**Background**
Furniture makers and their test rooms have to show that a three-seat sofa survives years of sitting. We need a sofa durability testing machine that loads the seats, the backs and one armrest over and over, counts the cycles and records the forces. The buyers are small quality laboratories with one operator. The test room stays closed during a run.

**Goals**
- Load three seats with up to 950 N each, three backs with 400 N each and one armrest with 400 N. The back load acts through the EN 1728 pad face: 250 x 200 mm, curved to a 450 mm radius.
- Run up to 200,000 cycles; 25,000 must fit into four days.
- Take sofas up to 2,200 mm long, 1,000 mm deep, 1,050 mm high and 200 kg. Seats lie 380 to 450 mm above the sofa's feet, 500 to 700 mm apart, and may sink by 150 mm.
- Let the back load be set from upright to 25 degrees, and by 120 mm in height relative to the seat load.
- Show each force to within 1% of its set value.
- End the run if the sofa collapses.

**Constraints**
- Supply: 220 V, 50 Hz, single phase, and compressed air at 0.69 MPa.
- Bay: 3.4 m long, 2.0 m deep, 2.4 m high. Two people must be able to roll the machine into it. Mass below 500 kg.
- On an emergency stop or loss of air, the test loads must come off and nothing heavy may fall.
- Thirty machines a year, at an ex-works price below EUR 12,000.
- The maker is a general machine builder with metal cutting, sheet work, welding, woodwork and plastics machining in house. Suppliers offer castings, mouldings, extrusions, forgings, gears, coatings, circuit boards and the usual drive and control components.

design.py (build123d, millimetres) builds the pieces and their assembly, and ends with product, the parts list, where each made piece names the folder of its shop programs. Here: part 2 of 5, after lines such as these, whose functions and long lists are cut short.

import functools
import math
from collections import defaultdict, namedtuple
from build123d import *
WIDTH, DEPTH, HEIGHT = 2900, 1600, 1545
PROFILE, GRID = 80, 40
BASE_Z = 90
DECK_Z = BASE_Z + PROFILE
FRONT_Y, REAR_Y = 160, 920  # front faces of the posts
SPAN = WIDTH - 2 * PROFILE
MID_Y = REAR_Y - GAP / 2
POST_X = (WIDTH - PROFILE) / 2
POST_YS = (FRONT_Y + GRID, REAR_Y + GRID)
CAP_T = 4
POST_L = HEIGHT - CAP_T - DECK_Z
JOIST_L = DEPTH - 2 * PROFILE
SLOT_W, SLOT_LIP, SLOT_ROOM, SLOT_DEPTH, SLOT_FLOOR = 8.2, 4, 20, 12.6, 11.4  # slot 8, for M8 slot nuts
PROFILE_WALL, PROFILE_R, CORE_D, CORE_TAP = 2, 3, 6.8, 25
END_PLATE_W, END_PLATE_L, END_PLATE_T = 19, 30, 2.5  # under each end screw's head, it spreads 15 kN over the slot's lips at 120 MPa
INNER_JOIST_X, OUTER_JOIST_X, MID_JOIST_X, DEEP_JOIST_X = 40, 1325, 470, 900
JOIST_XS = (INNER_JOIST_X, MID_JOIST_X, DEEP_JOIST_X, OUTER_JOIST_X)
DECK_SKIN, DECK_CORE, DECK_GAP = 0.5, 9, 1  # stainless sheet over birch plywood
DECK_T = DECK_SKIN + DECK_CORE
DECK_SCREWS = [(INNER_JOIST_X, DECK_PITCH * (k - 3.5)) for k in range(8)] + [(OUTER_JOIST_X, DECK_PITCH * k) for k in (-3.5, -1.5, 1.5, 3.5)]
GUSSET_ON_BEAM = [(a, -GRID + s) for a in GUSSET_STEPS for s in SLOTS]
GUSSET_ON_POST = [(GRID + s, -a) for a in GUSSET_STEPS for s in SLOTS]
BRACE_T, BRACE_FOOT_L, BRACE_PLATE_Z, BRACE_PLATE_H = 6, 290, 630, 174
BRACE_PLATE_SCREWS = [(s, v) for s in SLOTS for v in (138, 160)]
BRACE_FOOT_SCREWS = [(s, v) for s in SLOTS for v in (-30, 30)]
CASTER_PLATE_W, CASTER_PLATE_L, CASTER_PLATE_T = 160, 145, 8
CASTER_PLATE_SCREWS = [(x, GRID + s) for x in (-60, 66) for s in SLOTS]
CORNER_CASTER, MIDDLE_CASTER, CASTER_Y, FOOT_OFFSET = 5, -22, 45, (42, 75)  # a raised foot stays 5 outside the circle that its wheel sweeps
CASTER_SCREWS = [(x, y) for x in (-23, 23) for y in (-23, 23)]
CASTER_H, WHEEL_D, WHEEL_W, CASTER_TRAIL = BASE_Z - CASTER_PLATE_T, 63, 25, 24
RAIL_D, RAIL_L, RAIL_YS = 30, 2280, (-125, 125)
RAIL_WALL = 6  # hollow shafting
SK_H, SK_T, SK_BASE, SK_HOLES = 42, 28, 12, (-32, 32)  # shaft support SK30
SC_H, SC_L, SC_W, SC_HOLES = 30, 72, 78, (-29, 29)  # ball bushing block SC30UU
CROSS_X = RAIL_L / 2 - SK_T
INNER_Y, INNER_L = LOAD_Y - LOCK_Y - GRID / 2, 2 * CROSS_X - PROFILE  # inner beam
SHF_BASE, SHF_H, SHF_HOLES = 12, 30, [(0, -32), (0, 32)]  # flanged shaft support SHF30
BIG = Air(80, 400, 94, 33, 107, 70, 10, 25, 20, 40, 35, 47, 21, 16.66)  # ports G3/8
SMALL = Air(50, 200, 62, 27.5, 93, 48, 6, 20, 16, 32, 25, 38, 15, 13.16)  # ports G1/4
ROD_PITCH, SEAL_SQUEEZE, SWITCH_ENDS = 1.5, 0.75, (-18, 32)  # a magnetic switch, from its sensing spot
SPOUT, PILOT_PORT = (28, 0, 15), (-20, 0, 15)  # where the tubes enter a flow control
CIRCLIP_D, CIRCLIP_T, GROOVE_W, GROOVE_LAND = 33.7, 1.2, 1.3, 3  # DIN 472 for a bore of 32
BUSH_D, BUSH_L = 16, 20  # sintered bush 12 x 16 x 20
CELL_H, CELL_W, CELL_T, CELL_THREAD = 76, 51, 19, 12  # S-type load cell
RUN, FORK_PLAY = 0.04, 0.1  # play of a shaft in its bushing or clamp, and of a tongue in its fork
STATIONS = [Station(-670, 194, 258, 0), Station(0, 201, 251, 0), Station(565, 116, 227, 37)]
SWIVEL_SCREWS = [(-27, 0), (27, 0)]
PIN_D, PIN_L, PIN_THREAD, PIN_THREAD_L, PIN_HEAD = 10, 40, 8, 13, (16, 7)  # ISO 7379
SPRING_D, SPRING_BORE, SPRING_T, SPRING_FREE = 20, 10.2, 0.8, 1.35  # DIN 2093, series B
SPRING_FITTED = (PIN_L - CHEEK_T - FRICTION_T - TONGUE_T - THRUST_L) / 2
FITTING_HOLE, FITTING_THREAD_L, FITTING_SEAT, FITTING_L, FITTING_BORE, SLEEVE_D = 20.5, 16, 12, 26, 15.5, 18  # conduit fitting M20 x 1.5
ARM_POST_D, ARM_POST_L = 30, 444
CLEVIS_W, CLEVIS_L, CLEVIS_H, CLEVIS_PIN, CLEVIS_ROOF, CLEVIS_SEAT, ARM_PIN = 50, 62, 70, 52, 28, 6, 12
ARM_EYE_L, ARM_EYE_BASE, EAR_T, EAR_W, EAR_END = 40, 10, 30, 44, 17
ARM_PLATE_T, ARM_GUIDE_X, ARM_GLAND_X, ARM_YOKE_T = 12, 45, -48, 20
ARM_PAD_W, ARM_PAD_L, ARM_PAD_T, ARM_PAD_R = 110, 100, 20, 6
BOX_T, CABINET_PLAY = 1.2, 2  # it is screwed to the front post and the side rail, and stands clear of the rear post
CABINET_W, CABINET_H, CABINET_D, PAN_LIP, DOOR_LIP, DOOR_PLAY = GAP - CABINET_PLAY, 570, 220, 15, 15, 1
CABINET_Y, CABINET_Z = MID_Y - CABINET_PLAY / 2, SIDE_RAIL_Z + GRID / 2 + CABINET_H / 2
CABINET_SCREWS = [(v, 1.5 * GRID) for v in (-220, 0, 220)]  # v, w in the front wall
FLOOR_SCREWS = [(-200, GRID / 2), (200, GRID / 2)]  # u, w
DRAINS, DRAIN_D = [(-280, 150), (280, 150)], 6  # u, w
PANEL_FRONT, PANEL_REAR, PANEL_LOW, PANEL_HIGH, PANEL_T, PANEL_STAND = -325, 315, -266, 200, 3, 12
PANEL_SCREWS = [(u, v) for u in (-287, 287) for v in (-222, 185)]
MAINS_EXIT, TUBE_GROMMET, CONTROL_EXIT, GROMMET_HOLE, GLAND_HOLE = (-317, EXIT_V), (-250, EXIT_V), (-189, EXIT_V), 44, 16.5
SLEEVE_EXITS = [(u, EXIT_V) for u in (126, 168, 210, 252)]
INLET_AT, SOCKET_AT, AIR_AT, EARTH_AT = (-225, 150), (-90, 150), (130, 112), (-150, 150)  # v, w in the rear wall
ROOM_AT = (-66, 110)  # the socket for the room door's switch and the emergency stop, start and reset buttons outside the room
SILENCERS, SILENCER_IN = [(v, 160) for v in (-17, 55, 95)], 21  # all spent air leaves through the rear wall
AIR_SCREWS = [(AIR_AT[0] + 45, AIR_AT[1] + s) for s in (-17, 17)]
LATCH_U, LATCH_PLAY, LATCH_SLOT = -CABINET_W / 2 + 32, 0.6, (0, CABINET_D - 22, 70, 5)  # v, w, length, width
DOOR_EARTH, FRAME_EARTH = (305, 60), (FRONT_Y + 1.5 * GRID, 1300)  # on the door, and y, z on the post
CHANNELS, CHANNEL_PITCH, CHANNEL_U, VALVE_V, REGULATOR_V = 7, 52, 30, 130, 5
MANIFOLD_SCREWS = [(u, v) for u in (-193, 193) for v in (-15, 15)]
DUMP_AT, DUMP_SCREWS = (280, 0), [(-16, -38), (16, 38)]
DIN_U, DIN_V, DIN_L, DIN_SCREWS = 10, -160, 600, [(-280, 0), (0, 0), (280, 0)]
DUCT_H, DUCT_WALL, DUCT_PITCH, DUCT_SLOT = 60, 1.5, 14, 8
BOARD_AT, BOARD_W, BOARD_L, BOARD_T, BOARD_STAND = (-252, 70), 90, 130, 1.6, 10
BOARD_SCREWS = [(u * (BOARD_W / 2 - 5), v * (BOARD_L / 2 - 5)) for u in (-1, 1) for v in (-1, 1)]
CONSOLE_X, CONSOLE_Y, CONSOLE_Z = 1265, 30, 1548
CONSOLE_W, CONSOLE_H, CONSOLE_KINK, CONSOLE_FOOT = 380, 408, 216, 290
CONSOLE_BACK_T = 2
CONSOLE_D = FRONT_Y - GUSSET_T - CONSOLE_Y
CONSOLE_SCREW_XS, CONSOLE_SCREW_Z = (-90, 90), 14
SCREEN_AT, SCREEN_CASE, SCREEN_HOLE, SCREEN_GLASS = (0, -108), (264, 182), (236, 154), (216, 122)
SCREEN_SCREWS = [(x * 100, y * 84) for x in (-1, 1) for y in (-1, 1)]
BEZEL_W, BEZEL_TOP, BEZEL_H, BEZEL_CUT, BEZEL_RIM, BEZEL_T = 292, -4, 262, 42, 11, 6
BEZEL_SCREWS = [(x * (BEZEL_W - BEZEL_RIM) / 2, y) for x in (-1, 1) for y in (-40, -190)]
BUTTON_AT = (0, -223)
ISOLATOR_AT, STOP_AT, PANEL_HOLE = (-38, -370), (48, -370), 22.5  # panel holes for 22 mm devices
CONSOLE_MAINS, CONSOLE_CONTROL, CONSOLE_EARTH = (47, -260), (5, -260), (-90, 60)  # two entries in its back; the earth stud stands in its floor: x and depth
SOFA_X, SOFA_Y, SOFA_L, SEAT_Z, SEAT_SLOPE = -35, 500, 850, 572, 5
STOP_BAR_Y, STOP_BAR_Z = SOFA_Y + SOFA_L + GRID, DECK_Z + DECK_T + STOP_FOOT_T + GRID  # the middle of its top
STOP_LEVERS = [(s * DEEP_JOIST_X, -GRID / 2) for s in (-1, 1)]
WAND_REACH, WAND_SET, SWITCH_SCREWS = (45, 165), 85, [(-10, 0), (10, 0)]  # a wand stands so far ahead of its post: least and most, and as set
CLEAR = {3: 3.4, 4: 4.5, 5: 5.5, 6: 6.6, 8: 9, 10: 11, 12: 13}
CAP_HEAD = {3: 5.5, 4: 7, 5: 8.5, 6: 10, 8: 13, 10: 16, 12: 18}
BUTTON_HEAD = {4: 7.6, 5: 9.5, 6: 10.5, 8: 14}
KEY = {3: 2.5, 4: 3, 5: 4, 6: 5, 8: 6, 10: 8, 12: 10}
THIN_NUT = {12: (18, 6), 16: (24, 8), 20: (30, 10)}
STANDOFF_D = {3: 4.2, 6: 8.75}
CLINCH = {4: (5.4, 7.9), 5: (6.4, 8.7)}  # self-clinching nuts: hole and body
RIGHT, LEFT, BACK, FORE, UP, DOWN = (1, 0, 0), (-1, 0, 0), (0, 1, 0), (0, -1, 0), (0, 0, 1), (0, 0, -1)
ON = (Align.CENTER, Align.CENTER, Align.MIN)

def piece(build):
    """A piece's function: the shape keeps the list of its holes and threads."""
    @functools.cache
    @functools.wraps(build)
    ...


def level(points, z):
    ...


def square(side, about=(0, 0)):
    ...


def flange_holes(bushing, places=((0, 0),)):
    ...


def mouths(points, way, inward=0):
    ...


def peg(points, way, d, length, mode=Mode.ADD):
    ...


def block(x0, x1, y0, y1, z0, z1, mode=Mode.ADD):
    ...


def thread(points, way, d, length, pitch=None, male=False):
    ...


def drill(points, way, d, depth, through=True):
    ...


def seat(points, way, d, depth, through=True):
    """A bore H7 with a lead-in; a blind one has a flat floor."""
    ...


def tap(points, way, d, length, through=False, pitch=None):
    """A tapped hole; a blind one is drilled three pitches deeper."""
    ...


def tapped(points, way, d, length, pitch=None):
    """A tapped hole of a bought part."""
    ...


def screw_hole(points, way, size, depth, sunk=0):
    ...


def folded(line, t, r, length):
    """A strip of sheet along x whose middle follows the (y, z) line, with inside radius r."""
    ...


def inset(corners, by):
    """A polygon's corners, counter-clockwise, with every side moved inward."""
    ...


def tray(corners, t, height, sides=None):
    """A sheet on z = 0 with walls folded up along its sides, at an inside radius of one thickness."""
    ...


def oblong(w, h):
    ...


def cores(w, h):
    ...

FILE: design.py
# ======================================================================== Armrest unit
@piece
def make_clevis():
    """Its top is z = 0; the bolt runs along y and draws the cheeks onto the eye."""
    gap = EAR_T + FORK_PLAY
    with BuildPart() as part:
        with BuildSketch():
            RectangleRounded(CLEVIS_W, CLEVIS_L, 2)
        extrude(amount=-CLEVIS_H)
        block(-CLEVIS_W, CLEVIS_W, -gap / 2, gap / 2, -CLEVIS_H, -CLEVIS_ROOF, Mode.SUBTRACT)
        seat([(0, 0, 0)], DOWN, ARM_POST_D, CLEVIS_SEAT, through=False)
        screw_hole([(0, 0, -CLEVIS_ROOF)], UP, 10, CLEVIS_ROOF, 11)
        drill([(0, CLEVIS_L / 2, -CLEVIS_PIN)], FORE, CLEAR[ARM_PIN], (CLEVIS_L - gap) / 2, through=False)
        tap([(0, -gap / 2, -CLEVIS_PIN)], FORE, ARM_PIN, (CLEVIS_L - gap) / 2, through=True)
    return part.part


@piece
def make_arm_eye():
    """Stands on the cylinder's rear cap at z = 0."""
    with BuildPart() as part:
        with BuildSketch():
            RectangleRounded(SMALL.side, SMALL.side, 5)
        extrude(amount=ARM_EYE_BASE)
        Box(EAR_W, EAR_T, ARM_EYE_L + EAR_END, align=ON)
        screw_hole(level(square(SMALL.square), ARM_EYE_BASE), DOWN, SMALL.bolt, ARM_EYE_BASE)
        seat([(0, EAR_T / 2, ARM_EYE_L)], FORE, ARM_PIN + 0.1, EAR_T)
    return part.part


@piece
def make_arm_plate():
    with BuildPart() as part:
        with BuildSketch():
            with Locations(((ARM_GUIDE_X + ARM_GLAND_X) / 2, 0)):
                RectangleRounded(ARM_GUIDE_X - ARM_GLAND_X + 32, SMALL.side, 10)
        extrude(amount=ARM_PLATE_T)
        seat([(0, 0, 0)], UP, SMALL.spigot, ARM_PLATE_T)
        seat([(ARM_GUIDE_X, 0, 0)], UP, BUSH_D, ARM_PLATE_T)
        screw_hole(level(square(SMALL.square), 0), UP, SMALL.bolt, ARM_PLATE_T)
        tap([(ARM_GLAND_X, 0, 0)], UP, 20, ARM_PLATE_T, through=True, pitch=1.5)
    return part.part


@piece
def make_arm_yoke():
    with BuildPart() as part:
        with BuildSketch():
            with Locations((ARM_GUIDE_X / 2 - 2, 0)):
                RectangleRounded(ARM_GUIDE_X + 28, 32, 5)
        extrude(amount=ARM_YOKE_T)
        drill([(0, 0, ARM_YOKE_T)], DOWN, SMALL.thread + 0.5, ARM_YOKE_T)
        screw_hole([(ARM_GUIDE_X, 0, ARM_YOKE_T)], DOWN, 6, ARM_YOKE_T, 7)
    return part.part


@piece
def make_arm_pad():
    with BuildPart() as part:
        with BuildSketch():
            RectangleRounded(ARM_PAD_L, ARM_PAD_W, 12)
        extrude(amount=ARM_PAD_T)
        fillet(part.edges().group_by(Axis.Z)[-1], ARM_PAD_R)
        tap(level(SWIVEL_SCREWS, 0), UP, 6, 14)
    return part.part


# ======================================================================== Cabinet and console
def cabinet_line():
    half = (CABINET_W - BOX_T) / 2
    return [(-half, CABINET_D), (-half, BOX_T / 2), (half, BOX_T / 2), (half, CABINET_D)]


@piece
def make_cabinet_shell():
    """Back and side walls in one sheet: x is v, y is -u, z is w."""
    back = lambda points: [(v, -u, 0) for u, v in points]
    wall = lambda points, side: [(v, -side * CABINET_W / 2, w) for v, w in points]
    with BuildPart() as part:
        folded(cabinet_line(), BOX_T, BOX_T, CABINET_H)
        seat_d = STANDOFF_D[6]
        drill(back(PANEL_SCREWS), UP, seat_d, BOX_T)
        drill(back([TUBE_GROMMET]), UP, GROMMET_HOLE, BOX_T)
        drill(back([CONTROL_EXIT, *SLEEVE_EXITS]), UP, FITTING_HOLE, BOX_T)
        drill(back([MAINS_EXIT]), UP, GLAND_HOLE, BOX_T)
        screw_hole(wall(CABINET_SCREWS, -1), FORE, 6, BOX_T)
        drill(wall([EARTH_AT], 1), BACK, 5, BOX_T)
        drill(wall([INLET_AT, SOCKET_AT, ROOM_AT], 1), BACK, PANEL_HOLE, BOX_T)
        drill(wall([AIR_AT, *SILENCERS], 1), BACK, FITTING_HOLE, BOX_T)
        screw_hole(wall(AIR_SCREWS, 1), BACK, 5, BOX_T)
        v, w, length, width = LATCH_SLOT
        block(v - length / 2, v + length / 2, CABINET_W / 2 - 2 * BOX_T, CABINET_W / 2, w - width / 2, w + width / 2, Mode.SUBTRACT)
    return part.part


def pan_outline():
    return oblong(CABINET_W - 2 * BOX_T, CABINET_D - BOX_T)


def on_pan(points):
    return [(u, (CABINET_D + BOX_T) / 2 - w, BOX_T) for u, w in points]


@piece
def make_cabinet_pan(holes):
    """Floor or roof, spot welded into the shell by its lips."""
    with BuildPart() as part:
        tray(pan_outline(), BOX_T, PAN_LIP)
        if holes:
            screw_hole(on_pan(FLOOR_SCREWS), DOWN, 6, BOX_T)
            drill(on_pan(DRAINS), DOWN, DRAIN_D, BOX_T)
    return part.part


def door_outline():
    return oblong(CABINET_W + 2 * (DOOR_PLAY + BOX_T), CABINET_H + 2 * (DOOR_PLAY + BOX_T))


@piece
def make_door():
    with BuildPart() as part:
        tray(door_outline(), BOX_T, DOOR_LIP)
        drill([(LATCH_U, 0, BOX_T)], DOWN, PANEL_HOLE, BOX_T)
        drill([(*DOOR_EARTH, BOX_T)], DOWN, 5, BOX_T)
    return part.part


def panel_nuts():
    shift = lambda points, u, v: [(u + a, v + b) for a, b in points]
    return shift(MANIFOLD_SCREWS, CHANNEL_U, VALVE_V) + shift(MANIFOLD_SCREWS, CHANNEL_U, REGULATOR_V) + shift(DUMP_SCREWS, *DUMP_AT) + shift(DIN_SCREWS, DIN_U, DIN_V)


@piece
def make_panel():
    with BuildPart() as part:
        with BuildSketch():
            with Locations(((PANEL_FRONT + PANEL_REAR) / 2, (PANEL_LOW + PANEL_HIGH) / 2)):
                RectangleRounded(PANEL_REAR - PANEL_FRONT, PANEL_HIGH - PANEL_LOW, 5)
        extrude(amount=PANEL_T)
        screw_hole(level(PANEL_SCREWS, PANEL_T), DOWN, 6, PANEL_T)
        drill([(BOARD_AT[0] + u, BOARD_AT[1] + v, PANEL_T) for u, v in BOARD_SCREWS], DOWN, STANDOFF_D[3], PANEL_T)
        drill(level(panel_nuts(), PANEL_T), DOWN, CLINCH[5][0], PANEL_T)
    return part.part


@piece
def make_driver_board():
    with BuildPart() as part:
        Box(BOARD_W, BOARD_L, BOARD_T, align=ON)
        drill(level(BOARD_SCREWS, BOARD_T), DOWN, 3.2, BOARD_T)
    return part.part


def console_outline():
    half, foot = CONSOLE_W / 2, CONSOLE_FOOT / 2
    return [(-foot, -CONSOLE_H), (foot, -CONSOLE_H), (half, -CONSOLE_KINK), (half, 0), (-half, 0), (-half, -CONSOLE_KINK)]


def seen_from_behind(points, z):
    return [(-x, y, z) for x, y in points]


@piece
def make_console():
    """The front is z = 0 and the walls rise toward the frame, so that x is reversed."""
    with BuildPart() as part:
        tray(console_outline(), BOX_T, CONSOLE_D)
        with BuildSketch():
            with Locations(SCREEN_AT):
                RectangleRounded(*SCREEN_HOLE, 2)
        extrude(amount=BOX_T, mode=Mode.SUBTRACT)
        drill(seen_from_behind([BUTTON_AT, ISOLATOR_AT, STOP_AT], 0), UP, PANEL_HOLE, BOX_T)
        screw_hole(seen_from_behind(BEZEL_SCREWS + [(x + SCREEN_AT[0], y + SCREEN_AT[1]) for x, y in SCREEN_SCREWS], 0), UP, 4, BOX_T)
        drill([(-CONSOLE_EARTH[0], -CONSOLE_H, CONSOLE_EARTH[1])], BACK, 5, BOX_T)
        for y, way in ((0, FORE), (-CONSOLE_H, BACK)):
            screw_hole([(x, y, CONSOLE_D - CONSOLE_SCREW_Z) for x in CONSOLE_SCREW_XS], way, 4, BOX_T)
    return part.part


def console_bolts():
    """The gusset's own bolts hold the console."""
    return [(WIDTH / 2 - CONSOLE_X - x, HEIGHT - CONSOLE_Z + y) for x, y in GUSSET_ON_BEAM + GUSSET_ON_POST]


def console_back_outline():
    return inset(console_outline(), BOX_T)


@piece
def make_console_back():
    with BuildPart() as part:
        tray(console_back_outline(), CONSOLE_BACK_T, CONSOLE_SCREW_Z + 10, sides=(0, 3))
        screw_hole(level(console_bolts(), 0), UP, 8, CONSOLE_BACK_T)
        drill([(*CONSOLE_MAINS, 0)], UP, GLAND_HOLE, CONSOLE_BACK_T)
        drill([(*CONSOLE_CONTROL, 0)], UP, FITTING_HOLE, CONSOLE_BACK_T)
        for y, way in ((-BOX_T, FORE), (BOX_T - CONSOLE_H, BACK)):
            drill([(x, y, CONSOLE_SCREW_Z) for x in CONSOLE_SCREW_XS], way, CLINCH[4][0], CONSOLE_BACK_T)
    return part.part


@piece
def make_bezel():
    half, low = BEZEL_W / 2, BEZEL_TOP - BEZEL_H
    corners = [(BEZEL_CUT - half, low), (half - BEZEL_CUT, low), (half, low + BEZEL_CUT), (half, BEZEL_TOP), (-half, BEZEL_TOP), (-half, low + BEZEL_CUT)]
    with BuildPart() as part:
        with BuildSketch() as outline:
            Polygon(*corners, align=None)
            Polygon(*inset(corners, BEZEL_RIM), align=None, mode=Mode.SUBTRACT)
            fillet(outline.vertices(), 3)
        extrude(amount=BEZEL_T)
        tap(level(BEZEL_SCREWS, BEZEL_T), DOWN, 4, BEZEL_T, through=True)
    return part.part


# ======================================================================== Bought parts
def hexagon(flats, z0, z1, mode=Mode.ADD):
    with BuildSketch(Plane.XY.offset(z0)) as section:
        RegularPolygon(flats / 2, 6, major_radius=False)
    extrude(section.sketch, amount=z1 - z0, mode=mode)


def slab(w, h, r, z0, z1, at=(0, 0), mode=Mode.ADD):
    with BuildSketch(Plane.XY.offset(z0)) as section:
        with Locations(at):
            RectangleRounded(w, h, r)
    extrude(section.sketch, amount=z1 - z0, mode=mode)


def disc(d, z0, z1, mode=Mode.ADD):
    peg([(0, 0, z0)], UP, d, z1 - z0, mode)


@piece
def make_cap_screw(size, length):
    with BuildPart() as part:
        disc(size, -length, 0)
        disc(CAP_HEAD[size], 0, size)
        ends = part.edges().filter_by(GeomType.CIRCLE).sort_by(Axis.Z)
        chamfer([ends[0], ends[-1]], min(size / 10, 0.6))
        hexagon(KEY[size], 0.45 * size, size, Mode.SUBTRACT)
    return part.part


@piece
def make_button_screw(size, length):
    r, high = BUTTON_HEAD[size] / 2, 0.55 * size
    with BuildPart() as part:
        with BuildSketch(Plane.XZ):
            with BuildLine():
                Polyline((0.45 * r, high), (0, high), (0, -length), (size / 2 - 0.5, -length), (size / 2, 0.5 - length), (size / 2, 0), (r, 0), (r, 0.15 * high))
                RadiusArc((r, 0.15 * high), (0.45 * r, high), -r)
            make_face()
        revolve(axis=Axis.Z)
        hexagon(0.62 * size, 0.4 * high, high, Mode.SUBTRACT)
    return part.part


@piece
def make_nut(size, flats, high, pitch=None):
    with BuildPart() as part:
        hexagon(flats, 0, high)
        tapped([(0, 0, 0)], UP, size, high, pitch)
    return part.part


@piece
def make_lock_nut():
    with BuildPart() as part:
        hexagon(13, 0, 6.8)
        disc(12, 6.8, 9.2)
        disc(8, 0, 9.2, Mode.SUBTRACT)
    return part.part


@piece
def make_shoulder_screw():
    head, high = PIN_HEAD
    with BuildPart() as part:
        disc(head, 0, high)
        disc(PIN_D - RUN, -PIN_L, 0)
        disc(PIN_THREAD, -PIN_L - PIN_THREAD_L, -PIN_L)
        ends = part.edges().filter_by(GeomType.CIRCLE).sort_by(Axis.Z)
        chamfer([ends[0], ends[-1]], 0.6)
        hexagon(5, high - 4, high, Mode.SUBTRACT)
        thread([(0, 0, -PIN_L)], DOWN, PIN_THREAD, PIN_THREAD_L, male=True)
    return part.part


@piece
def make_disc_spring():
    """As fitted: its rim stands on z = 0."""
    inner, outer, dish = SPRING_BORE / 2, SPRING_D / 2, SPRING_FITTED - SPRING_T
    with BuildPart() as part:
        with BuildSketch(Plane.XZ):
            Polygon((inner, dish), (outer, 0), (outer, SPRING_T), (inner, SPRING_FITTED), align=None)
        revolve(axis=Axis.Z)
    return part.part


@piece
def make_clinch_nut(size):
    hole, body = CLINCH[size]
    with BuildPart() as part:
        disc(body, 0, 2)
        disc(hole, -0.9, 0)
        tapped([(0, 0, 2)], DOWN, size, 2.9)
    return part.part


@piece
def make_circlip():
    with BuildPart() as part:
        disc(CIRCLIP_D, 0, CIRCLIP_T)
        disc(CIRCLIP_D - 6.4, 0, CIRCLIP_T, Mode.SUBTRACT)
        lugs = [(12.4, s * 6.5, 0) for s in (-1, 1)]
        peg(lugs, UP, 5, CIRCLIP_T)
        peg(lugs, UP, 2.5, CIRCLIP_T, Mode.SUBTRACT)
        block(0, CIRCLIP_D, -4.5, 4.5, 0, CIRCLIP_T, Mode.SUBTRACT)
    return part.part


CLIP_AXIS, CLIP_SCREW, CLIP_T = 11, 18, 2


@piece
def make_sleeve_clip():
    """Rubber-lined P-clip: it lies on z = 0, and the sleeve runs along y."""
    with BuildPart() as part:
        peg([(0, -6, CLIP_AXIS)], BACK, 2 * CLIP_AXIS, 12)
        block(-3, CLIP_SCREW + 7, -6, 6, 0, CLIP_T)
        peg([(0, -6, CLIP_AXIS)], BACK, 2 * (CLIP_AXIS - CLIP_T) - 0.2, 12, Mode.SUBTRACT)
        peg([(CLIP_SCREW, 0, 0)], UP, CLEAR[6], CLIP_T, Mode.SUBTRACT)
    return part.part


@piece
def make_pin(d, z0, z1, bore=0):
    """Studs, dowels, standoffs, discs, washers and bushes."""
    with BuildPart() as part:
        disc(d, z0, z1)
        if bore:
            disc(bore, z0, z1, Mode.SUBTRACT)
        else:
            chamfer(part.edges().filter_by(GeomType.CIRCLE), 0.6)
    return part.part


@piece
def make_slot_nut(size):
    """Roll-in nut for slot 8, which its sprung ball keeps in place: z = 0 is the profile's face, x runs along the slot."""
    side = [(3.9, -1.5), (3.9, -SLOT_LIP), (6.9, -SLOT_LIP), (6.9, -5.5), (4.8, -9.3)]
    with BuildPart() as part:
        with BuildSketch(Plane.YZ.offset(-7)):
            Polygon(*side[::-1], *[(-y, z) for y, z in side], align=None)
        extrude(amount=21)
        with Locations((10, 0, 2.5 - SLOT_DEPTH)):
            Sphere(2.5)
        tapped([(0, 0, -1.5)], DOWN, size, 7.8)
    return part.part


@piece
def make_end_plate():
    with BuildPart() as part:
        Box(END_PLATE_L, END_PLATE_W, END_PLATE_T, align=ON)
        disc(8.4, 0, END_PLATE_T, Mode.SUBTRACT)
    return part.part


@piece
def make_end_cap(w, h):
    with BuildPart() as part:
        slab(w, h, PROFILE_R, 0, CAP_T)
        chamfer(part.edges().group_by(Axis.Z)[-1], 1)
        peg(level(cores(w, h), 0), DOWN, CORE_D + 0.2, 8)
    return part.part


@piece
def make_rail_plug():
    with BuildPart() as part:
        disc(RAIL_D - 1, 0, 2)
        chamfer(part.edges().sort_by(Axis.Z)[-1], 1)
        disc(RAIL_D - 2 * RAIL_WALL - 1.5, -12, 0)
        peg([(0, 0, z) for z in (-3, -6, -9)], DOWN, RAIL_D - 2 * RAIL_WALL + 0.15, 1)
    return part.part


@piece
def make_caster_top():
    """The top plate with the fixed race of the swivel; its upper face is z = 0."""
    with BuildPart() as part:
        slab(60, 60, 6, -2.5, 0)
        disc(44, -7, -2.5)
        disc(12, -14.5, -7)
        disc(20, -16.5, -14.5)
        peg(level(CASTER_SCREWS, 0), DOWN, CLEAR[6], 2.5, Mode.SUBTRACT)
    return part.part


@piece
def make_caster_fork():
    """It swivels under the top plate; the wheel trails toward -x."""
    axle = (-CASTER_TRAIL, WHEEL_D / 2 - CASTER_H)
    with BuildPart() as part:
        disc(44, -12, -7)
        with BuildSketch(Plane.XZ) as cheek:
            Polygon((axle[0] - 9, axle[1] - 9), (axle[0] + 7, axle[1] - 9), (22, -20), (22, -12), (-22, -12), (axle[0] - 9, -28), align=None)
            fillet(cheek.vertices().group_by(Axis.Y)[0], 6)
        extrude(amount=WHEEL_W / 2 + 3.5, both=True)
        block(-60, 60, -WHEEL_W / 2 - 1, WHEEL_W / 2 + 1, -CASTER_H, -14.5, Mode.SUBTRACT)
        peg([(axle[0], -WHEEL_W / 2 - 5, axle[1])], BACK, 8, WHEEL_W + 10)
        disc(12.05, -CASTER_H / 4, 0, Mode.SUBTRACT)
    return part.part


@piece
def make_caster_wheel():
    with BuildPart() as part:
        disc(WHEEL_D, -WHEEL_W / 2, WHEEL_W / 2)
        fillet(part.edges().filter_by(GeomType.CIRCLE), 4)
        disc(16, -WHEEL_W / 2 - 0.8, WHEEL_W / 2 + 0.8)
        disc(8.05, -WHEEL_W, WHEEL_W, Mode.SUBTRACT)
    return part.part


@piece
def make_foot():
    with BuildPart() as part:
        disc(50, 0, 6)
        with Locations((0, 0, 6)):
            Cone(25, 9, 8, align=ON)
        hexagon(17, 14, 21)
        disc(12, 21, 105)
        thread([(0, 0, 21)], UP, 12, 84, male=True)
    return part.part


@piece
def make_shaft_support():
    """SK30 with its clamp screw; the shaft runs along x."""
    with BuildPart() as part:
        block(-SK_T / 2, SK_T / 2, -42, 42, 0, SK_BASE)
        block(-SK_T / 2, SK_T / 2, -22, 22, 0, 70)
        peg([(-SK_T, 0, SK_H)], RIGHT, RAIL_D, 2 * SK_T, Mode.SUBTRACT)
        block(-SK_T, SK_T, -1, 1, SK_H, 70, Mode.SUBTRACT)
        peg([(0, -22, 63)], BACK, 11, 6, Mode.SUBTRACT)
        peg([(0, -21, 63)], BACK, 10, 6)
        peg([(0, -21, 63)], BACK, 5, 3, Mode.SUBTRACT)
        peg([(0, -16, 63)], BACK, 6, 30)
        peg([(0, s, 0) for s in SK_HOLES], UP, CLEAR[8], SK_BASE, Mode.SUBTRACT)
    return part.part


@piece
def make_flange_support():
    """SHF30 with its clamp screw; the shaft runs along z."""
    with BuildPart() as part:
        with BuildSketch():
            SlotOverall(80, 22, rotation=90)
        extrude(amount=SHF_BASE)
        disc(48, 0, SHF_H)
        block(0, 36, -12, 12, SHF_BASE, SHF_H)
        disc(ARM_POST_D, 0, SHF_H, Mode.SUBTRACT)
        block(0, 40, -1, 1, 0, SHF_H, Mode.SUBTRACT)
        peg([(28, -12, 21)], BACK, 6, 24)
        peg([(28, -12, 21)], FORE, 10, 6)
        peg(level(SHF_HOLES, 0), UP, CLEAR[8], SHF_BASE, Mode.SUBTRACT)
    return part.part


@piece
def make_bushing_block():
    """SC30UU: its mounting face is z = 0, the shaft runs along x."""
    side = [(SC_W / 2, 0), (SC_W / 2, 49), (20, 49), (14, 59.5)]
    with BuildPart() as part:
        with BuildSketch(Plane.YZ):
            Polygon(*side, *[(-y, z) for y, z in side[::-1]], align=None)
        extrude(amount=SC_L / 2, both=True)
        peg([(-SC_L, 0, SC_H)], RIGHT, RAIL_D + RUN, 2 * SC_L, Mode.SUBTRACT)
        for s in (-1, 1):
            peg([(s * SC_L / 2, 0, SC_H)], (-s, 0, 0), 45, 3, Mode.SUBTRACT)
        tapped([(a, b, 0) for a in SC_HOLES for b in SC_HOLES], UP, 8, 18)
    return part.part


@piece
def make_ball_bushing(b):
    """Its flange stands on z = 0, and its body points to -z."""
    with BuildPart() as part:
        slab(b.side, b.side, 4, 0, b.flange)
        disc(b.outside, b.flange - b.length, 0)
        disc(b.bore + RUN, -b.length, b.flange, Mode.SUBTRACT)
        peg(level(flange_holes(b), 0), UP, CLEAR[b.screw], b.flange, Mode.SUBTRACT)
        peg(level(flange_holes(b), b.flange), DOWN, CAP_HEAD[b.screw] + 0.5, b.screw, Mode.SUBTRACT)
    return part.part


@piece
def make_clamp_lever(length):
    """Ratchet lever M8: it bears on z = 0, and its handle points along x."""
    with BuildPart() as part:
        disc(8, -length, 0)
        disc(14, 0, 12)
        disc(18, 12, 32)
        with BuildSketch(Plane.XZ) as handle:
            Polygon((0, 18), (66, 38), (64, 46), (0, 31), align=None)
            fillet(handle.vertices().sort_by(Axis.X)[-2:], 3)
        extrude(amount=5.5, both=True)
        thread([(0, 0, 0)], DOWN, 8, length, male=True)
    return part.part


def cap_body(c, z0, port_z):
    """An end cap with its port, cushion screw and the holes for the tie rods."""
    slab(c.side, c.side, c.side / 12, z0, z0 + c.cap)
    peg(level(square(c.square), z0), UP, c.bolt + 4, c.cap, Mode.SUBTRACT)
    tapped([(0, c.side / 2, port_z)], FORE, c.port, 10, pitch=1.337)
    peg([(0, c.side / 2, port_z)], FORE, 8, c.side / 2, Mode.SUBTRACT)
    peg([(c.port / 2 + 6, c.side / 2, port_z)], FORE, 6, 2, Mode.SUBTRACT)


def ports(c):
    """Height of the front and the rear port; a cylinder's front face is z = 0, its rod leaves toward +z."""
    return -c.cap / 2, c.cap / 2 - c.body - c.stroke


@piece
def make_front_cap(c):
    with BuildPart() as part:
        cap_body(c, -c.cap, ports(c)[0])
        disc(c.spigot - RUN, 0, c.spigot_l)
        disc(c.rod + 0.1, -c.cap, c.spigot_l, Mode.SUBTRACT)
        disc(c.rod + 9, -c.cap, -8, Mode.SUBTRACT)
        disc(c.rod + 10, c.spigot_l - 9, c.spigot_l, Mode.SUBTRACT)
    return part.part


@piece
def make_rear_cap(c):
    end = -c.body - c.stroke
    with BuildPart() as part:
        cap_body(c, end, ports(c)[1])
        disc(c.rod + 9, end + 6, end + c.cap, Mode.SUBTRACT)
    return part.part


@piece
def make_barrel(c):
    with BuildPart() as part:
        disc(c.bore + 5, c.cap - c.body - c.stroke, -c.cap)
        disc(c.bore, c.cap - c.body - c.stroke, -c.cap, Mode.SUBTRACT)
    return part.part


@piece
def make_tie_rod(c):
    """With its two socket nuts, which also take the mounting screws."""
    end = -c.body - c.stroke
    with BuildPart() as part:
        disc(c.bolt, end, 0)
        for z, way in ((0, DOWN), (end, UP)):
            peg([(0, 0, z)], way, c.bolt + 4, c.cap)
            tapped([(0, 0, z)], way, c.bolt, 18)
    return part.part


@piece
def make_rod_seal(c):
    with BuildPart() as part:
        disc(c.rod + 10, c.spigot_l - 9, c.spigot_l)
        disc(c.rod - 2 * SEAL_SQUEEZE, c.spigot_l - 9, c.spigot_l, Mode.SUBTRACT)
    return part.part


def piston_span(c):
    """Where the piston stands when the rod is drawn in."""
    return c.cap - c.body - c.stroke, -c.cap - c.stroke


@piece
def make_piston_rod(c):
    """Drawn in, with its spanner flats, its piston and both cushion sleeves."""
    rear, front = piston_span(c)
    with BuildPart() as part:
        disc(c.rod, rear, c.shoulder)
        for side in (-1, 1):
            block(*sorted((side * (c.rod - 3) / 2, side * c.rod)), -c.rod, c.rod, c.spigot_l + 2, c.shoulder - 1.5, Mode.SUBTRACT)
        disc(c.thread, c.shoulder, c.shoulder + c.thread_l)
        disc(c.rod + 8, rear - 18, front + 18)
        disc(c.bore - 0.1, rear, front)
        with BuildSketch(Plane.XY.offset((rear + front) / 2)):
            Circle(c.bore / 2)
            Circle(c.bore / 2 - 5, mode=Mode.SUBTRACT)
        extrude(amount=4, both=True, mode=Mode.SUBTRACT)
        thread([(0, 0, c.shoulder)], UP, c.thread, c.thread_l, ROD_PITCH, male=True)
    return part.part


@piece
def make_piston_seal(c):
    middle = sum(piston_span(c)) / 2
    with BuildPart() as part:
        disc(c.bore + 2 * SEAL_SQUEEZE, middle - 3.2, middle + 3.2)
        disc(c.bore - 10, middle - 4, middle + 4, Mode.SUBTRACT)
    return part.part


def switch_at(c):
    """The end of a magnetic switch where its lead leaves; it senses the piston's middle at z = 0."""
    return 6, c.bore / 2 + 7, SWITCH_ENDS[1]


def switch_places(c):
    """The home switch, and a second one: a seat cylinder's tells that the pad is coming down, a small cylinder's that its stroke has run out."""
    home = sum(piston_span(c)) / 2
    if c is BIG:
        return Pos(0, 0, home) * Rot(0, 0, 180), Pos(0, 0, -237)  # the home switch lies behind the barrel
    return Pos(0, 0, home), Pos(0, 0, home + c.stroke) * Rot(0, 180, 0)


@piece
def make_piston_switch(c):
    (x, y, _), rod = switch_at(c), (-c.square / 2, c.square / 2)
    with BuildPart() as part:
        block(x - 5, x + 5, y - 4.5, y + 4.5, *SWITCH_ENDS)
        with BuildSketch(Plane.XY.offset(1)):
            with Locations(rod):
                Circle(c.bolt / 2 + 1.5)
            Polygon((x, y - 3), (x, y), (rod[0] / 2, y), (rod[0], rod[1] + 3), rod, (rod[0] / 2, y - 3), align=None)
            Circle(c.bore / 2 + 2.5, mode=Mode.SUBTRACT)
            with Locations(rod):
                Circle(c.bolt / 2, mode=Mode.SUBTRACT)
        extrude(amount=3)
    return part.part


@piece
def make_flow_control(port, check=False):
    """check: with a pilot-operated check valve, its pilot port and its release button."""
    with BuildPart() as part:
        disc(port, -8, 0)
        hexagon(port + 3, 0, 5)
        disc(17, 5, 24)
        disc(5, 24, 30)
        disc(10, 30, 37)
        peg([(0, 0, SPOUT[2])], RIGHT, 13, SPOUT[0])
        if check:
            peg([PILOT_PORT], RIGHT, 9, -PILOT_PORT[0])
            peg([(0, 0, SPOUT[2])], BACK, 7, 14)
        disc(5, -8, SPOUT[2] + 3, Mode.SUBTRACT)
        peg([SPOUT], LEFT, 5, SPOUT[0], Mode.SUBTRACT)
        thread([(0, 0, 0)], DOWN, port, 8, 1.337, male=True)
    return part.part


TIED = (22, 42)  # where the rear port's tube lies on the seat cylinder's barrel


@piece
def make_cable_tie():
    rod, half = BIG.bolt / 2, BIG.square / 2
    with BuildPart() as part:
        with BuildSketch() as loop:
            with BuildLine():
                for centre, r in [((0, 0), BIG.bore / 2 + 2.5), (TIED, 4.3), *[(p, rod) for p in square(2 * half)]]:
                    CenterArc(centre, r, 0, 360)
            make_hull()
        with BuildSketch() as band:
            offset(loop.sketch, amount=1.2, mode=Mode.ADD)
            add(loop.sketch, mode=Mode.SUBTRACT)
        extrude(band.sketch, amount=5)
    return part.part


CELL_LEAD = (0, CELL_W / 2 + 12, CELL_H / 2)


@piece
def make_load_cell():
    with BuildPart() as part:
        Box(CELL_T, CELL_W, CELL_H, align=ON)
        block(-CELL_T, CELL_T, -CELL_W / 2 + 13, CELL_W, 16, 21, Mode.SUBTRACT)
        block(-CELL_T, CELL_T, -CELL_W, CELL_W / 2 - 13, CELL_H - 21, CELL_H - 16, Mode.SUBTRACT)
        for s in (-1, 1):
            peg([(s * CELL_T / 2, 0, CELL_H / 2)], (-s, 0, 0), 22, 1, Mode.SUBTRACT)
        peg([CELL_LEAD], FORE, 10, 12)
        tapped([(0, 0, 0)], UP, CELL_THREAD, 16)
        tapped([(0, 0, CELL_H)], DOWN, CELL_THREAD, 16)
    return part.part

@piece
def make_conduit_fitting():
    """z = 0 is the wall's face; the sleeve ends in its socket, and the tubes and leads pass through."""
    with BuildPart() as part:
        disc(20, -FITTING_THREAD_L, 0)
        hexagon(26, 0, 6)
        disc(25, 6, FITTING_L)
        chamfer(part.edges().sort_by(Axis.Z)[-1], 2.5)
        disc(FITTING_BORE, -FITTING_THREAD_L, FITTING_L, Mode.SUBTRACT)
        disc(SLEEVE_D, FITTING_SEAT, FITTING_L, Mode.SUBTRACT)
        thread([(0, 0, 0)], DOWN, 20, FITTING_THREAD_L, 1.5, male=True)
    return part.part


@piece
def make_gland():
    with BuildPart() as part:
        disc(16, -8, 0)
        hexagon(19, 0, 3.5)
        disc(15.2, 3.5, 5.5)
        disc(21.2, 5.5, 20)
        with Locations((0, 0, 20)):
            Cone(10.6, 7.6, 5, align=ON)
        disc(10, -8, 25, Mode.SUBTRACT)
    return part.part


@piece
def make_silencer():
    """Bulkhead push-in union for tube 12, with a sintered silencer outside the wall, which is z = 0."""
    with BuildPart() as part:
        disc(20, -SILENCER_IN, 0)
        hexagon(24, 0, 6)
        disc(21, 6, 45)
        chamfer(part.edges().sort_by(Axis.Z)[-1], 2)
        disc(9, -SILENCER_IN, 40, Mode.SUBTRACT)
        thread([(0, 0, 0)], DOWN, 20, 16, 1.5, male=True)
    return part.part


@piece
def make_grommet():
    with BuildPart() as part:
        disc(GROMMET_HOLE + 6, -2, 0)
        disc(GROMMET_HOLE, 0, BOX_T)
        disc(GROMMET_HOLE + 3, BOX_T, BOX_T + 2)
        disc(GROMMET_HOLE - 5, -2, BOX_T + 2, Mode.SUBTRACT)
    return part.part


DEVICE_BACK, BOOT_L, PLUG_END = 42, 12, 55


@piece
def make_panel_device(kind):
    """22 mm devices: z = 0 is the panel's face, the contacts lie behind it."""
    with BuildPart() as part:
        disc(22, -14, 0)
        disc(19, -DEVICE_BACK, -14)
        thread([(0, 0, 0)], DOWN, 22, 14, 1, male=True)
        if kind == "button":
            disc(30, 0, 8)
            disc(24, 8, 11)
            fillet(part.edges().sort_by(Axis.Z)[-1], 2)
        if kind == "mushroom":
            disc(29, 0, 18)
            disc(40, 18, 30)
            fillet(part.edges().sort_by(Axis.Z)[-1], 8)
        if kind == "isolator":
            slab(50, 50, 4, 0, 8)
        if kind == "inlet":
            disc(34, 0, 22)
            disc(26, 8, 22, Mode.SUBTRACT)
            peg([(7, 0, 8), (-4, 6, 8), (-4, -6, 8)], UP, 3, 11)
            with mouths([(0, 0, -DEVICE_BACK)], DOWN):
                Cone(9.5, 5, BOOT_L, align=ON)
        if kind == "socket":
            disc(28, 0, 10)
    return part.part


@piece
def make_plug():
    with BuildPart() as part:
        disc(26, 10, 24)
        disc(20, 24, PLUG_END)
        chamfer(part.edges().sort_by(Axis.Z)[-1], 4)
    return part.part


@piece
def make_isolator_knob():
    with BuildPart() as part:
        disc(36, 8, 16)
        slab(10, 42, 4, 16, 32)
    return part.part


@piece
def make_touchscreen():
    with BuildPart() as part:
        slab(*SCREEN_CASE, 3, 0, 6)
        slab(SCREEN_HOLE[0] - 0.5, SCREEN_HOLE[1] - 0.5, 3, -34, 0)
        slab(*SCREEN_GLASS, 1, 4, 6, mode=Mode.SUBTRACT)
        tapped(level(SCREEN_SCREWS, 0), UP, 4, 5.5)
    return part.part


@piece
def make_screen_glass():
    with BuildPart() as part:
        slab(*SCREEN_GLASS, 1, 4, 5.5)
    return part.part


LUG_T, LUG_END = 0.8, (0, -13, 12)


@piece
def make_earth_lug():
    """Ring terminal M5, its barrel bent up."""
    with BuildPart() as part:
        slab(10, 21, 4.9, 0, LUG_T, at=(0, -5.5))
        peg([LUG_END], DOWN, 5, LUG_END[2])
        disc(5.3, 0, LUG_T, Mode.SUBTRACT)
    return part.part


@piece
def make_hinge_leaf(moving):
    """Weld-on lift-off hinge: the pin is the y axis and points to -y; the leaves lie under z = 0."""
    with BuildPart() as part:
        if moving:
            peg([(0, 0, 0)], FORE, 8, 30)
            block(0, 19, -30, 0, DOOR_PLAY + BOX_T - 5, 0)
            peg([(0, 0, 0)], FORE, 5.1, 26, Mode.SUBTRACT)
        else:
            block(-25, -4.5, -30, 30, -5, 0)
            block(-5, 0, 0, 30, -4, 0)
            peg([(0, 0, 0)], BACK, 8, 30)
            peg([(0, 0, 0)], FORE, 5, 24)
    return part.part


@piece
def make_latch_body():
    with BuildPart() as part:
        disc(28, 0, 4)
        disc(22, -18, 0)
        disc(12, -18, 4, Mode.SUBTRACT)
        thread([(0, 0, 0)], DOWN, 22, 18, 1, male=True)
    return part.part


TONGUE_Z = LATCH_SLOT[1] + LATCH_SLOT[3] / 2 - LATCH_PLAY - CABINET_D - BOX_T


@piece
def make_latch_insert():
    """Only a double-bit key turns it."""
    with BuildPart() as part:
        disc(11.95, -18, 4)
        disc(9.5, -4, 4, Mode.SUBTRACT)
        disc(3, -4, 3)
        block(-4.8, 4.8, -0.75, 0.75, -4, 0)
        disc(18, TONGUE_Z, -18)
        block(-4, 4, -4, 4, TONGUE_Z - 2.8, TONGUE_Z)
        tapped([(0, 0, TONGUE_Z - 2.8)], UP, 5, 12)
    return part.part


@piece
def make_latch_tongue():
    """It hangs down; a quarter turn takes it into the slot of the cabinet's wall."""
    with BuildPart() as part:
        slab(16, 44, 7, TONGUE_Z - 3, TONGUE_Z, at=(0, -14))
        block(-4.05, 4.05, -4.05, 4.05, TONGUE_Z - 3, TONGUE_Z, Mode.SUBTRACT)
    return part.part


@piece
def make_din_rail():
    """EN 60715, 35 x 7.5."""
    side = [(13.5, 0), (13.5, 6.5), (17.5, 6.5), (17.5, 7.5), (12.5, 7.5), (12.5, 1)]
    with BuildPart() as part:
        with BuildSketch(Plane.YZ):
            Polygon(*side, *[(-y, z) for y, z in side[::-1]], align=None)
        extrude(amount=DIN_L / 2, both=True)
        peg(level(DIN_SCREWS, 0), UP, CLEAR[5], 1, Mode.SUBTRACT)
    return part.part


def duct_slots(start, end):
    """The slots of all ducts lie on one grid, and so do the terminals."""
    return [DUCT_PITCH * (k + 0.5) for k in range(-30, 30) if start + DUCT_SLOT / 2 <= DUCT_PITCH * (k + 0.5) <= end - DUCT_SLOT / 2]


@piece
def make_duct(duct, joining=None):
    """With its cover; it runs along x, and its fingers are broken out where another duct joins."""
    half = duct.width / 2
    with BuildPart() as part:
        block(duct.start, duct.end, -half, half, 0, DUCT_H)
        block(duct.start, duct.end, DUCT_WALL - half, half - DUCT_WALL, DUCT_WALL, DUCT_H - DUCT_WALL, Mode.SUBTRACT)
        with Locations(*[(x, 0, DUCT_H / 2) for x in duct_slots(duct.start + 2, duct.end - 2)]):
            Box(DUCT_SLOT, duct.width, DUCT_H - 14, mode=Mode.SUBTRACT)
        if joining:
            with Locations((joining.middle, duct.side * half, DUCT_H / 2)):
                Box(joining.width - 2 * DUCT_WALL, 4 * DUCT_WALL, DUCT_H - 14, mode=Mode.SUBTRACT)
    return part.part


# Gear on the rail: place along it, width, height, depth over the rail's foot
Module = namedtuple("Module", "u w h d")
MODULES = {"Mains terminals": Module(287, 36, 56, 60), "Breaker": Module(250, 36, 82, 75), "Power supply": Module(200, 40, 125, 120), "Terminal row": Module(126, 72, 56, 60),
           "Bridge module": Module(28, 110, 90, 82), "Output module": Module(-56, 56, 90, 82), "Controller": Module(-166, 150, 90, 82), "Safety relay": Module(-266, 23, 99, 118)}
TIERS = (16, 26, 36)  # of the wire entries, over the rail's foot


def terminal_us(m):
    return [u - m.u for u in duct_slots(m.u - m.w / 2, m.u + m.w / 2)]


@piece
def make_module(m):
    """It hooks behind both flanges of the rail; its wires enter from above and below, and their screws are sunk in its front."""
    with BuildPart() as part:
        block(-m.w / 2, m.w / 2, -m.h / 2, m.h / 2, 3, m.d - 16)
        block(-m.w / 2, m.w / 2, 14 - m.h / 2, m.h / 2 - 14, 3, m.d)
        block(-m.w, m.w, -16, 16, 0, 7.5, Mode.SUBTRACT)
        block(-m.w, m.w, -17.5, 17.5, 6.5, 7.5, Mode.SUBTRACT)
        for s in (-1, 1):
            peg([(u, s * (m.h / 2 - 7), m.d - 16) for u in terminal_us(m)], DOWN, 3, 4, Mode.SUBTRACT)
            peg([(u, s * m.h / 2, z) for u in terminal_us(m) for z in TIERS], (0, -s, 0), 2.5, 3, Mode.SUBTRACT)
    return part.part


def channel_u(k):
    return (k - (CHANNELS - 1) / 2) * CHANNEL_PITCH


# Push-in fittings stand on the faces of the bases, so that each tube goes in from the door: u, v and tube
BASE_T, FITTING_H = 26, 18
BETWEEN = [channel_u(k) - CHANNEL_PITCH / 2 for k in range(CHANNELS)]
REGULATOR_OUTLETS, REGULATOR_INLET, REGULATOR_EXHAUST, PILOT_OUTLET = [(u, 38, 8) for u in BETWEEN], (182, 38, 12), (channel_u(6), 38, 8), (channel_u(5), 38, 6)
VALVE_INLETS, VALVE_EXHAUST, PILOT_INLET, CHECK_PILOTS = [(u, -4, 8) for u in BETWEEN], (178, 0, 12), (BETWEEN[5], 19, 6), [(u, 19, 4) for u in BETWEEN[1:4]]


@piece
def make_air_manifold(for_valves):
    fittings = [*VALVE_INLETS, VALVE_EXHAUST, PILOT_INLET, *CHECK_PILOTS] if for_valves else [*REGULATOR_OUTLETS, REGULATOR_INLET, REGULATOR_EXHAUST, PILOT_OUTLET]
    with BuildPart() as part:
        block(-202, 202, -28, 28 if for_valves else 48, 0, BASE_T)
        peg(level(MANIFOLD_SCREWS, 0), UP, CLEAR[5], BASE_T, Mode.SUBTRACT)
        for u, v, tube in fittings:
            peg([(u, v, BASE_T)], UP, tube + 6, FITTING_H)
            peg([(u, v, BASE_T)], UP, tube - 2, FITTING_H, Mode.SUBTRACT)
    return part.part


VALVE_PORTS, VALVE_PLUG = [(0, -9, 73), (0, 9, 73)], (0, -62, 78)


@piece
def make_valve():
    with BuildPart() as part:
        block(-11, 11, -45, 30, BASE_T, 61)
        block(-11, 11, -78, -45, 29, 78)
        peg(VALVE_PORTS, DOWN, 13, 12)
    return part.part


REGULATOR_PLUG = (0, -14, 128)


@piece
def make_regulator():
    with BuildPart() as part:
        slab(50, 50, 3, BASE_T, 116)
        block(-16, 16, 2, 18, 114, 116, Mode.SUBTRACT)
        peg([REGULATOR_PLUG], DOWN, 14, 12)
    return part.part


DUMP_INLET, DUMP_OUTLET, DUMP_EXHAUST = (0, 50, 30), (11, 17, 68), (-11, SILENCERS[0][0] - DUMP_AT[1], 68)
DUMP_COIL, DUMP_SWITCH = (7, -32, 44), (-7, -32, 44)


@piece
def make_dump_valve():
    with BuildPart() as part:
        block(-23, 23, -44, 44, 0, 6)
        block(-23, 23, -32, 32, 0, 50)
        block(1, 23, -32, -2, 50, 88)
        peg([DUMP_INLET], FORE, 18, FITTING_H)
        peg([DUMP_OUTLET, DUMP_EXHAUST], DOWN, 18, FITTING_H)
        peg(level(DUMP_SCREWS, 0), UP, CLEAR[5], 6, Mode.SUBTRACT)
    return part.part


@piece
def make_air_unit():
    """Shut-off, filter, regulator and gauge: z = 0 is the cabinet's wall, y is up, and the outlet passes through the wall."""
    with BuildPart() as part:
        block(-26, 26, -24, 58, 0, 14)
        block(-26, 26, -24, 24, 14, 66)
        peg([(0, -24, 40)], FORE, 46, 90)
        peg([(0, -114, 40)], FORE, 12, 14)
        peg([(0, 24, 40)], BACK, 38, 48)
        disc(42, 66, 84)
        peg([(-26, 0, 40)], LEFT, 20, 34)
        disc(20, -18, 0)
        tapped([(w - AIR_AT[1], v - AIR_AT[0], 0) for v, w in AIR_SCREWS], UP, 5, 12)
    return part.part


WAND_GLANDS = [(x, -66, 12.5) for x in (-7, 7)]


@piece
def make_wand_switch():
    """z = 0 is the bracket's face, y is up."""
    with BuildPart() as part:
        block(-14, 14, -52, 12, 0, 25)
        peg([(0, 12, 12.5)], BACK, 16, 18)
        peg([(0, 30, 12.5)], BACK, 7, 50)
        peg([(0, 80, 12.5)], BACK, 3, 180)
        peg(WAND_GLANDS, BACK, 12, 14)
        tapped([(x, 0, 0) for x, _ in SWITCH_SCREWS], UP, 4, 14)
    return part.part


def cushion(x0, x1, length, thick, r, at):
    with BuildPart(mode=Mode.PRIVATE) as soft:
        block(x0, x1, 0, length, -thick, 0)
        fillet(soft.edges(), r)
    add(at * soft.part)


@piece
def make_sofa():
    """The specimen: x from its middle, y from its front, z from the deck."""
    high = SEAT_Z - DECK_Z - DECK_T
    with BuildPart() as part:
        block(-856, 856, 130, SOFA_L - 20, 65, high - 90)
        cushion(-778, 778, 760, 90, 20, Pos(0, 600, 170) * Rot(76, 0, 0))
        for x0, x1 in ((-819, -263), (-261, 261), (263, 819)):
            cushion(x0, x1, 610, 180, 55, Pos(0, 0, high) * Rot(-SEAT_SLOPE, 0, 0))
            cushion(x0 + 5, x1 - 5, 140, 170, 35, Pos(0, 45, high - 182))
        for x0, x1 in ((-880, -293), (-291, 291), (293, 880)):
            cushion(max(x0, -812) + 4, min(x1, 812) - 4, 360, 240, 70, Pos(0, 470, high - 65) * Rot(76, 0, 0))
            cushion(x0, x1, 290, 265, 80, Pos(0, 535, high + 300) * Rot(76, 0, 0))
        for s in (-1, 1):
            with BuildPart(mode=Mode.PRIVATE) as arm:
                for y, top in ((25, 553), (SOFA_L - 10, 636)):
                    with BuildSketch(Plane.XZ.offset(-y)) as end:
                        Polygon((822 * s, 42), (910 * s, 42), (988 * s, top), (835 * s, top), align=None)
                        fillet(end.vertices().group_by(Axis.Y)[-1], 64)
                        fillet(end.vertices().group_by(Axis.Y)[0], 22)
                loft(ruled=True)
                fillet(arm.faces().sort_by(Axis.Y)[0].edges(), 18)
            add(arm.part)
            block(*sorted((848 * s, 888 * s)), 150, SOFA_L, 0, 58)
    return part.part


# ======================================================================== Assembly
places, bodies, order = defaultdict(list), defaultdict(list), []
joins, joints, stops, drives, tools, frames = [], [], [], [], [], {}


def spot(at=(0, 0, 0), z=UP, x=None):
    return Plane(at, x_dir=x, z_dir=z).location


def turned(frame, way):
    return tuple(round(v, 6) for v in Vector(way).transform(Matrix(frame.wrapped.Transformation()), is_direction=True))


def lying(frame, at=(0, 0, 0)):
    return tuple(round(v, 3) for v in (frame * Pos(at)).position)


class Bench:
    """What is put together in one place, step by step. A named one is built aside and mounted as a whole."""

    def __init__(self, name=None, frame=Location(), body="frame", steps=None):
        self.name, self.frame, self.body = name, frame, body
        self.steps = steps if steps is not None else [] if name else order

    def at(self, frame=Location(), body=None):
        """The same bench, in other axes or on another body."""
        return Bench(self.name, self.frame * frame, body or self.body, self.steps)

    def copy(self, name, *spots):
        names = []
        for place in spots:
            places[name].append(self.frame * place)
            names.append(f"{name}-{len(places[name])}")
        bodies[self.body] += names
        return names

    def step(self, names, way=None, travel=0, **more):
        self.steps.append({"put": names, **({"from": turned(self.frame, way), "travel": travel} if way else {}), **more})
        return names

    def put(self, name, spots=(Location(),), way=None, travel=0):
        return self.step(self.copy(name, *spots), way, travel)

    def one(self, name, place=Location(), way=None, travel=0):
        return self.put(name, [place], way, travel)[0]

    def screws(self, kind, size, length, points, out, travel=0, then=None):
        names = self.copy(f"{kind} M{size}x{length}", *[spot(p, out) for p in points])
        if then:
            return self.step(names, path=[[v * far for v in turned(self.frame, way)] for way, far in ((out, travel), then)])
        return self.step(names, out, travel or length + 2)

    def slot_nuts(self, size, points, out, along, travel):
        return self.put(f"Slot nut M{size}", [spot(p, out, along) for p in points], along, travel)

    def mount(self, other, way=None, travel=0, **more):
        order.append({"group": other.name, "steps": other.steps})
        self.step(["@" + other.name], way, travel, **more)


CAP, BUTTON = "Cap screw", "Button screw"
DECKS = ["Left deck sheet-1", "Right deck sheet-1"]


def join(how, first, *others):
    joins.extend([first, other, how] for other in others)


def joint(name, kind, on, frame, at, axis, reach=None, **more):
    joints.append({"name": name, "type": kind, "on": on, "moves": name, "at": lying(frame, at), "axis": turned(frame, axis), **({"range": reach} if reach else {}), **more})


def stop(name, at, *pair):
    stops.append({"joint": name, "at": at, "between": pair})


def end_screws(bench, member, ends):
    """Starts a member's end screws, each on a plate that lies along the slot in which it is to slide."""
    place, w, h, length, slides = member.lies
    for end in ends:
        out, outside = UP if end else DOWN, lambda by: level(cores(w, h), end * length + (2 * end - 1) * by)
        bench.at(place).put("End plate", [spot(p, out, slides) for p in outside(SLOT_LIP)], out, 10)
        bench.at(place).screws(BUTTON, 8, 25, outside(SLOT_LIP + END_PLATE_T), out)


def prepared(name, place, w, h, length, ends, nuts=(), slides=RIGHT):
    """A member with its slot nuts in place, and the screws of those ends that nothing has to slide past.
    nuts: (size, points on its faces, outward), in the frame's axes, and the body that they travel with, if any."""
    bench = Bench(f"{name.lower()} {len(places[name]) + 1}")
    bench.member, bench.lies = bench.one(name, place), (place, w, h, length, slides)
    along = turned(place, UP)
    for size, points, out, *body in nuts:
        bench.at(Location(), *body).slot_nuts(size, points, out, along, length + 20)
    end_screws(bench, bench, ends)
    return bench


def caster_plates():
    """Piece, place and the caster's x on it; a corner plate is turned over for the other hand."""
    for y, inward in ((0, 1), (DEPTH, -1)):
        for name, x, along, caster_x in (("Corner plate", (CASTER_PLATE_W - WIDTH) / 2, 1, CORNER_CASTER), ("Middle plate", 0, 1, MIDDLE_CASTER), ("Corner plate", (WIDTH - CASTER_PLATE_W) / 2, -1, CORNER_CASTER)):
            up = along * inward
            yield name, spot((x, y, BASE_Z - CASTER_PLATE_T * (up > 0)), (0, 0, up), (along, 0, 0)), caster_x


def flat(place, points, z):
    return [(*lying(place, (x, y, 0))[:2], z) for x, y in points]


def deck_points(points, z):
    return [(s * x, DEPTH / 2 + y, z) for s in (-1, 1) for x, y in points]


def stop_levers(z):
    return [(x, STOP_BAR_Y + y, z) for x, y in STOP_LEVERS]


def clip_places():
    """The three head sleeves hang from the inner beam, and the arm's sleeve from the right rail bearer."""
    under = HEIGHT - PROFILE
    heads = [spot((st.x + loop[0][0], INNER_Y - GRID / 2, under), DOWN, RIGHT) for st, loop in zip(STATIONS, SLEEVE_LOOPS)]
    return heads + [spot((CROSS_X - GRID / 2, CABINET_Y + SLEEVE_EXITS[0][0], under), DOWN, BACK)]


def build_end_frame(s, under):
    """An end rail with its two posts, whose screws are tightened through the rail while it lies on the bench."""
    bench = Bench(f"end frame {(s + 3) // 2}")
    nuts = [(8, [p for p in under if s * p[0] > SPAN / 2], DOWN), (8, [(s * POST_X + a, MID_Y + b, DECK_Z) for a, b in BRACE_FOOT_SCREWS], UP)]
    bench.mount(prepared("End rail", spot((s * POST_X, 0, DECK_Z - GRID), BACK, RIGHT), PROFILE, PROFILE, DEPTH, (), nuts))
    for y, (face, out) in zip(POST_YS, FACES):
        inner = face - out * PROFILE
        nuts = [(8, [(s * POST_X + a, inner, BRACE_PLATE_Z + b) for a, b in BRACE_PLATE_SCREWS], (0, -out, 0)), (8, gusset_points(GUSSET_ON_POST, s, face), (0, out, 0))]
        if (s, out) == (1, -1):
            nuts += [(6, [(SPAN / 2 + w, inner, CABINET_Z + v) for v, w in CABINET_SCREWS], BACK), (5, [(SPAN / 2, *FRAME_EARTH)], LEFT)]
        bench.mount(prepared("Post", Pos(s * POST_X, y, DECK_Z), PROFILE, PROFILE, POST_L, (0,), nuts, BACK), (0, out, 0), (y if out < 0 else DEPTH - y) + 60)
    return bench


def caster(shop, at):
    """A bought castor: its fork swivels all round, and its wheel rolls."""
    n, axle = len(places["Caster top"]) + 1, (-CASTER_TRAIL, 0, WHEEL_D / 2 - CASTER_H)
    top, fork, wheel = (shop.at(Pos(at), body) for body in (None, f"caster {n}", f"wheel {n}"))
    top.step(top.copy("Caster top", Location()) + fork.copy("Caster fork", Location()) + wheel.copy("Caster wheel", spot(axle, BACK)), DOWN, 20)
    top.screws(BUTTON, 6, 10, level(CASTER_SCREWS, -2.5), DOWN, BASE_Z + 10)
    joint(fork.body, "hinge", top.body, top.frame, (0, 0, -7), UP)
    joint(wheel.body, "hinge", fork.body, top.frame, axle, BACK)


def build_base(shop):
    under = [p for _, place, _ in caster_plates() for p in flat(place, CASTER_PLATE_SCREWS, BASE_Z)]

    def long_rail(y):
        nuts = [(8, [p for p in under if abs(p[0]) < SPAN / 2 and abs(p[1] - y) < GRID], DOWN)]
        return prepared("Long rail", spot((-SPAN / 2, y, DECK_Z - GRID), RIGHT, BACK), PROFILE, PROFILE, SPAN, (), nuts)

    rails = [long_rail(GRID), long_rail(DEPTH - GRID)]
    shop.mount(rails[0])
    for x in [0] + [s * x for x in JOIST_XS for s in (-1, 1)]:
        name, high = ("Deep joist", PROFILE) if abs(x) == DEEP_JOIST_X else ("Joist", GRID)
        nuts = [(size, on, UP, body) for size, points, body in ((6, deck_points(DECK_SCREWS, DECK_Z), None), (8, stop_levers(DECK_Z), "stop bar")) if (on := [p for p in points if p[0] == x])]
        shop.mount(prepared(name, spot((x, PROFILE, DECK_Z - high / 2), BACK, RIGHT), GRID, high, JOIST_L, (0, 1), nuts), RIGHT if x >= 0 else LEFT, SPAN / 2 - abs(x) + 60)
    shop.mount(rails[1], RIGHT, SPAN + 20)
    for rail in rails:
        end_screws(shop, rail, (0, 1))
    for s in (-1, 1):
        shop.mount(build_end_frame(s, under), FORE, DEPTH + 20)
    for name, place, _ in caster_plates():
        shop.one(name, place, DOWN, 20)
    shop.screws(BUTTON, 8, 20, [(x, y, CASTER_H) for x, y, _ in under], DOWN)
    for _, place, caster_x in caster_plates():
        swivel, foot = flat(place, [(caster_x, CASTER_Y), (caster_x + FOOT_OFFSET[0], CASTER_Y + FOOT_OFFSET[1])], CASTER_H)
        caster(shop, swivel)
        stand = Bench(f"foot {len(places['Foot']) + 1}", Pos(*foot[:2], 0))
        stand.one("Foot")
        stand.one("Thin nut M12", Pos(0, 0, CASTER_H - THIN_NUT[12][1]), UP, 35)
        shop.mount(stand, DOWN, BASE_Z + 20)
    for hand, board, sheet in (("Right", Location(), Rot(180, 0, 0)), ("Left", Pos(0, 0, DECK_CORE) * Rot(0, 180, 0), Rot(0, 180, 0))):
        deck = Bench(f"{hand.lower()} deck", Pos(0, DEPTH / 2, DECK_Z))
        join("glue", deck.one("Deck board", board), deck.one(f"{hand} deck sheet", Pos(0, 0, DECK_T) * sheet, UP, 20))
        shop.mount(deck, UP, 20)
    shop.screws(BUTTON, 6, 20, deck_points(DECK_SCREWS, DECK_Z + DECK_T), UP)


CABINET = spot((SPAN / 2, CABINET_Y, CABINET_Z), RIGHT, BACK)
FACES = ((FRONT_Y, -1), (REAR_Y + PROFILE, 1))  # outer faces of the portals, and the way they look


def gusset_points(holes, s, y):
    return [(s * (WIDTH / 2 - a), y, HEIGHT + b) for a, b in holes]


def band_places():
    return [spot((s * SPAN / 4, y, HEIGHT - PROFILE), UP, (-out, 0, 0)) for y, out in FACES for s in (-1, 1)]
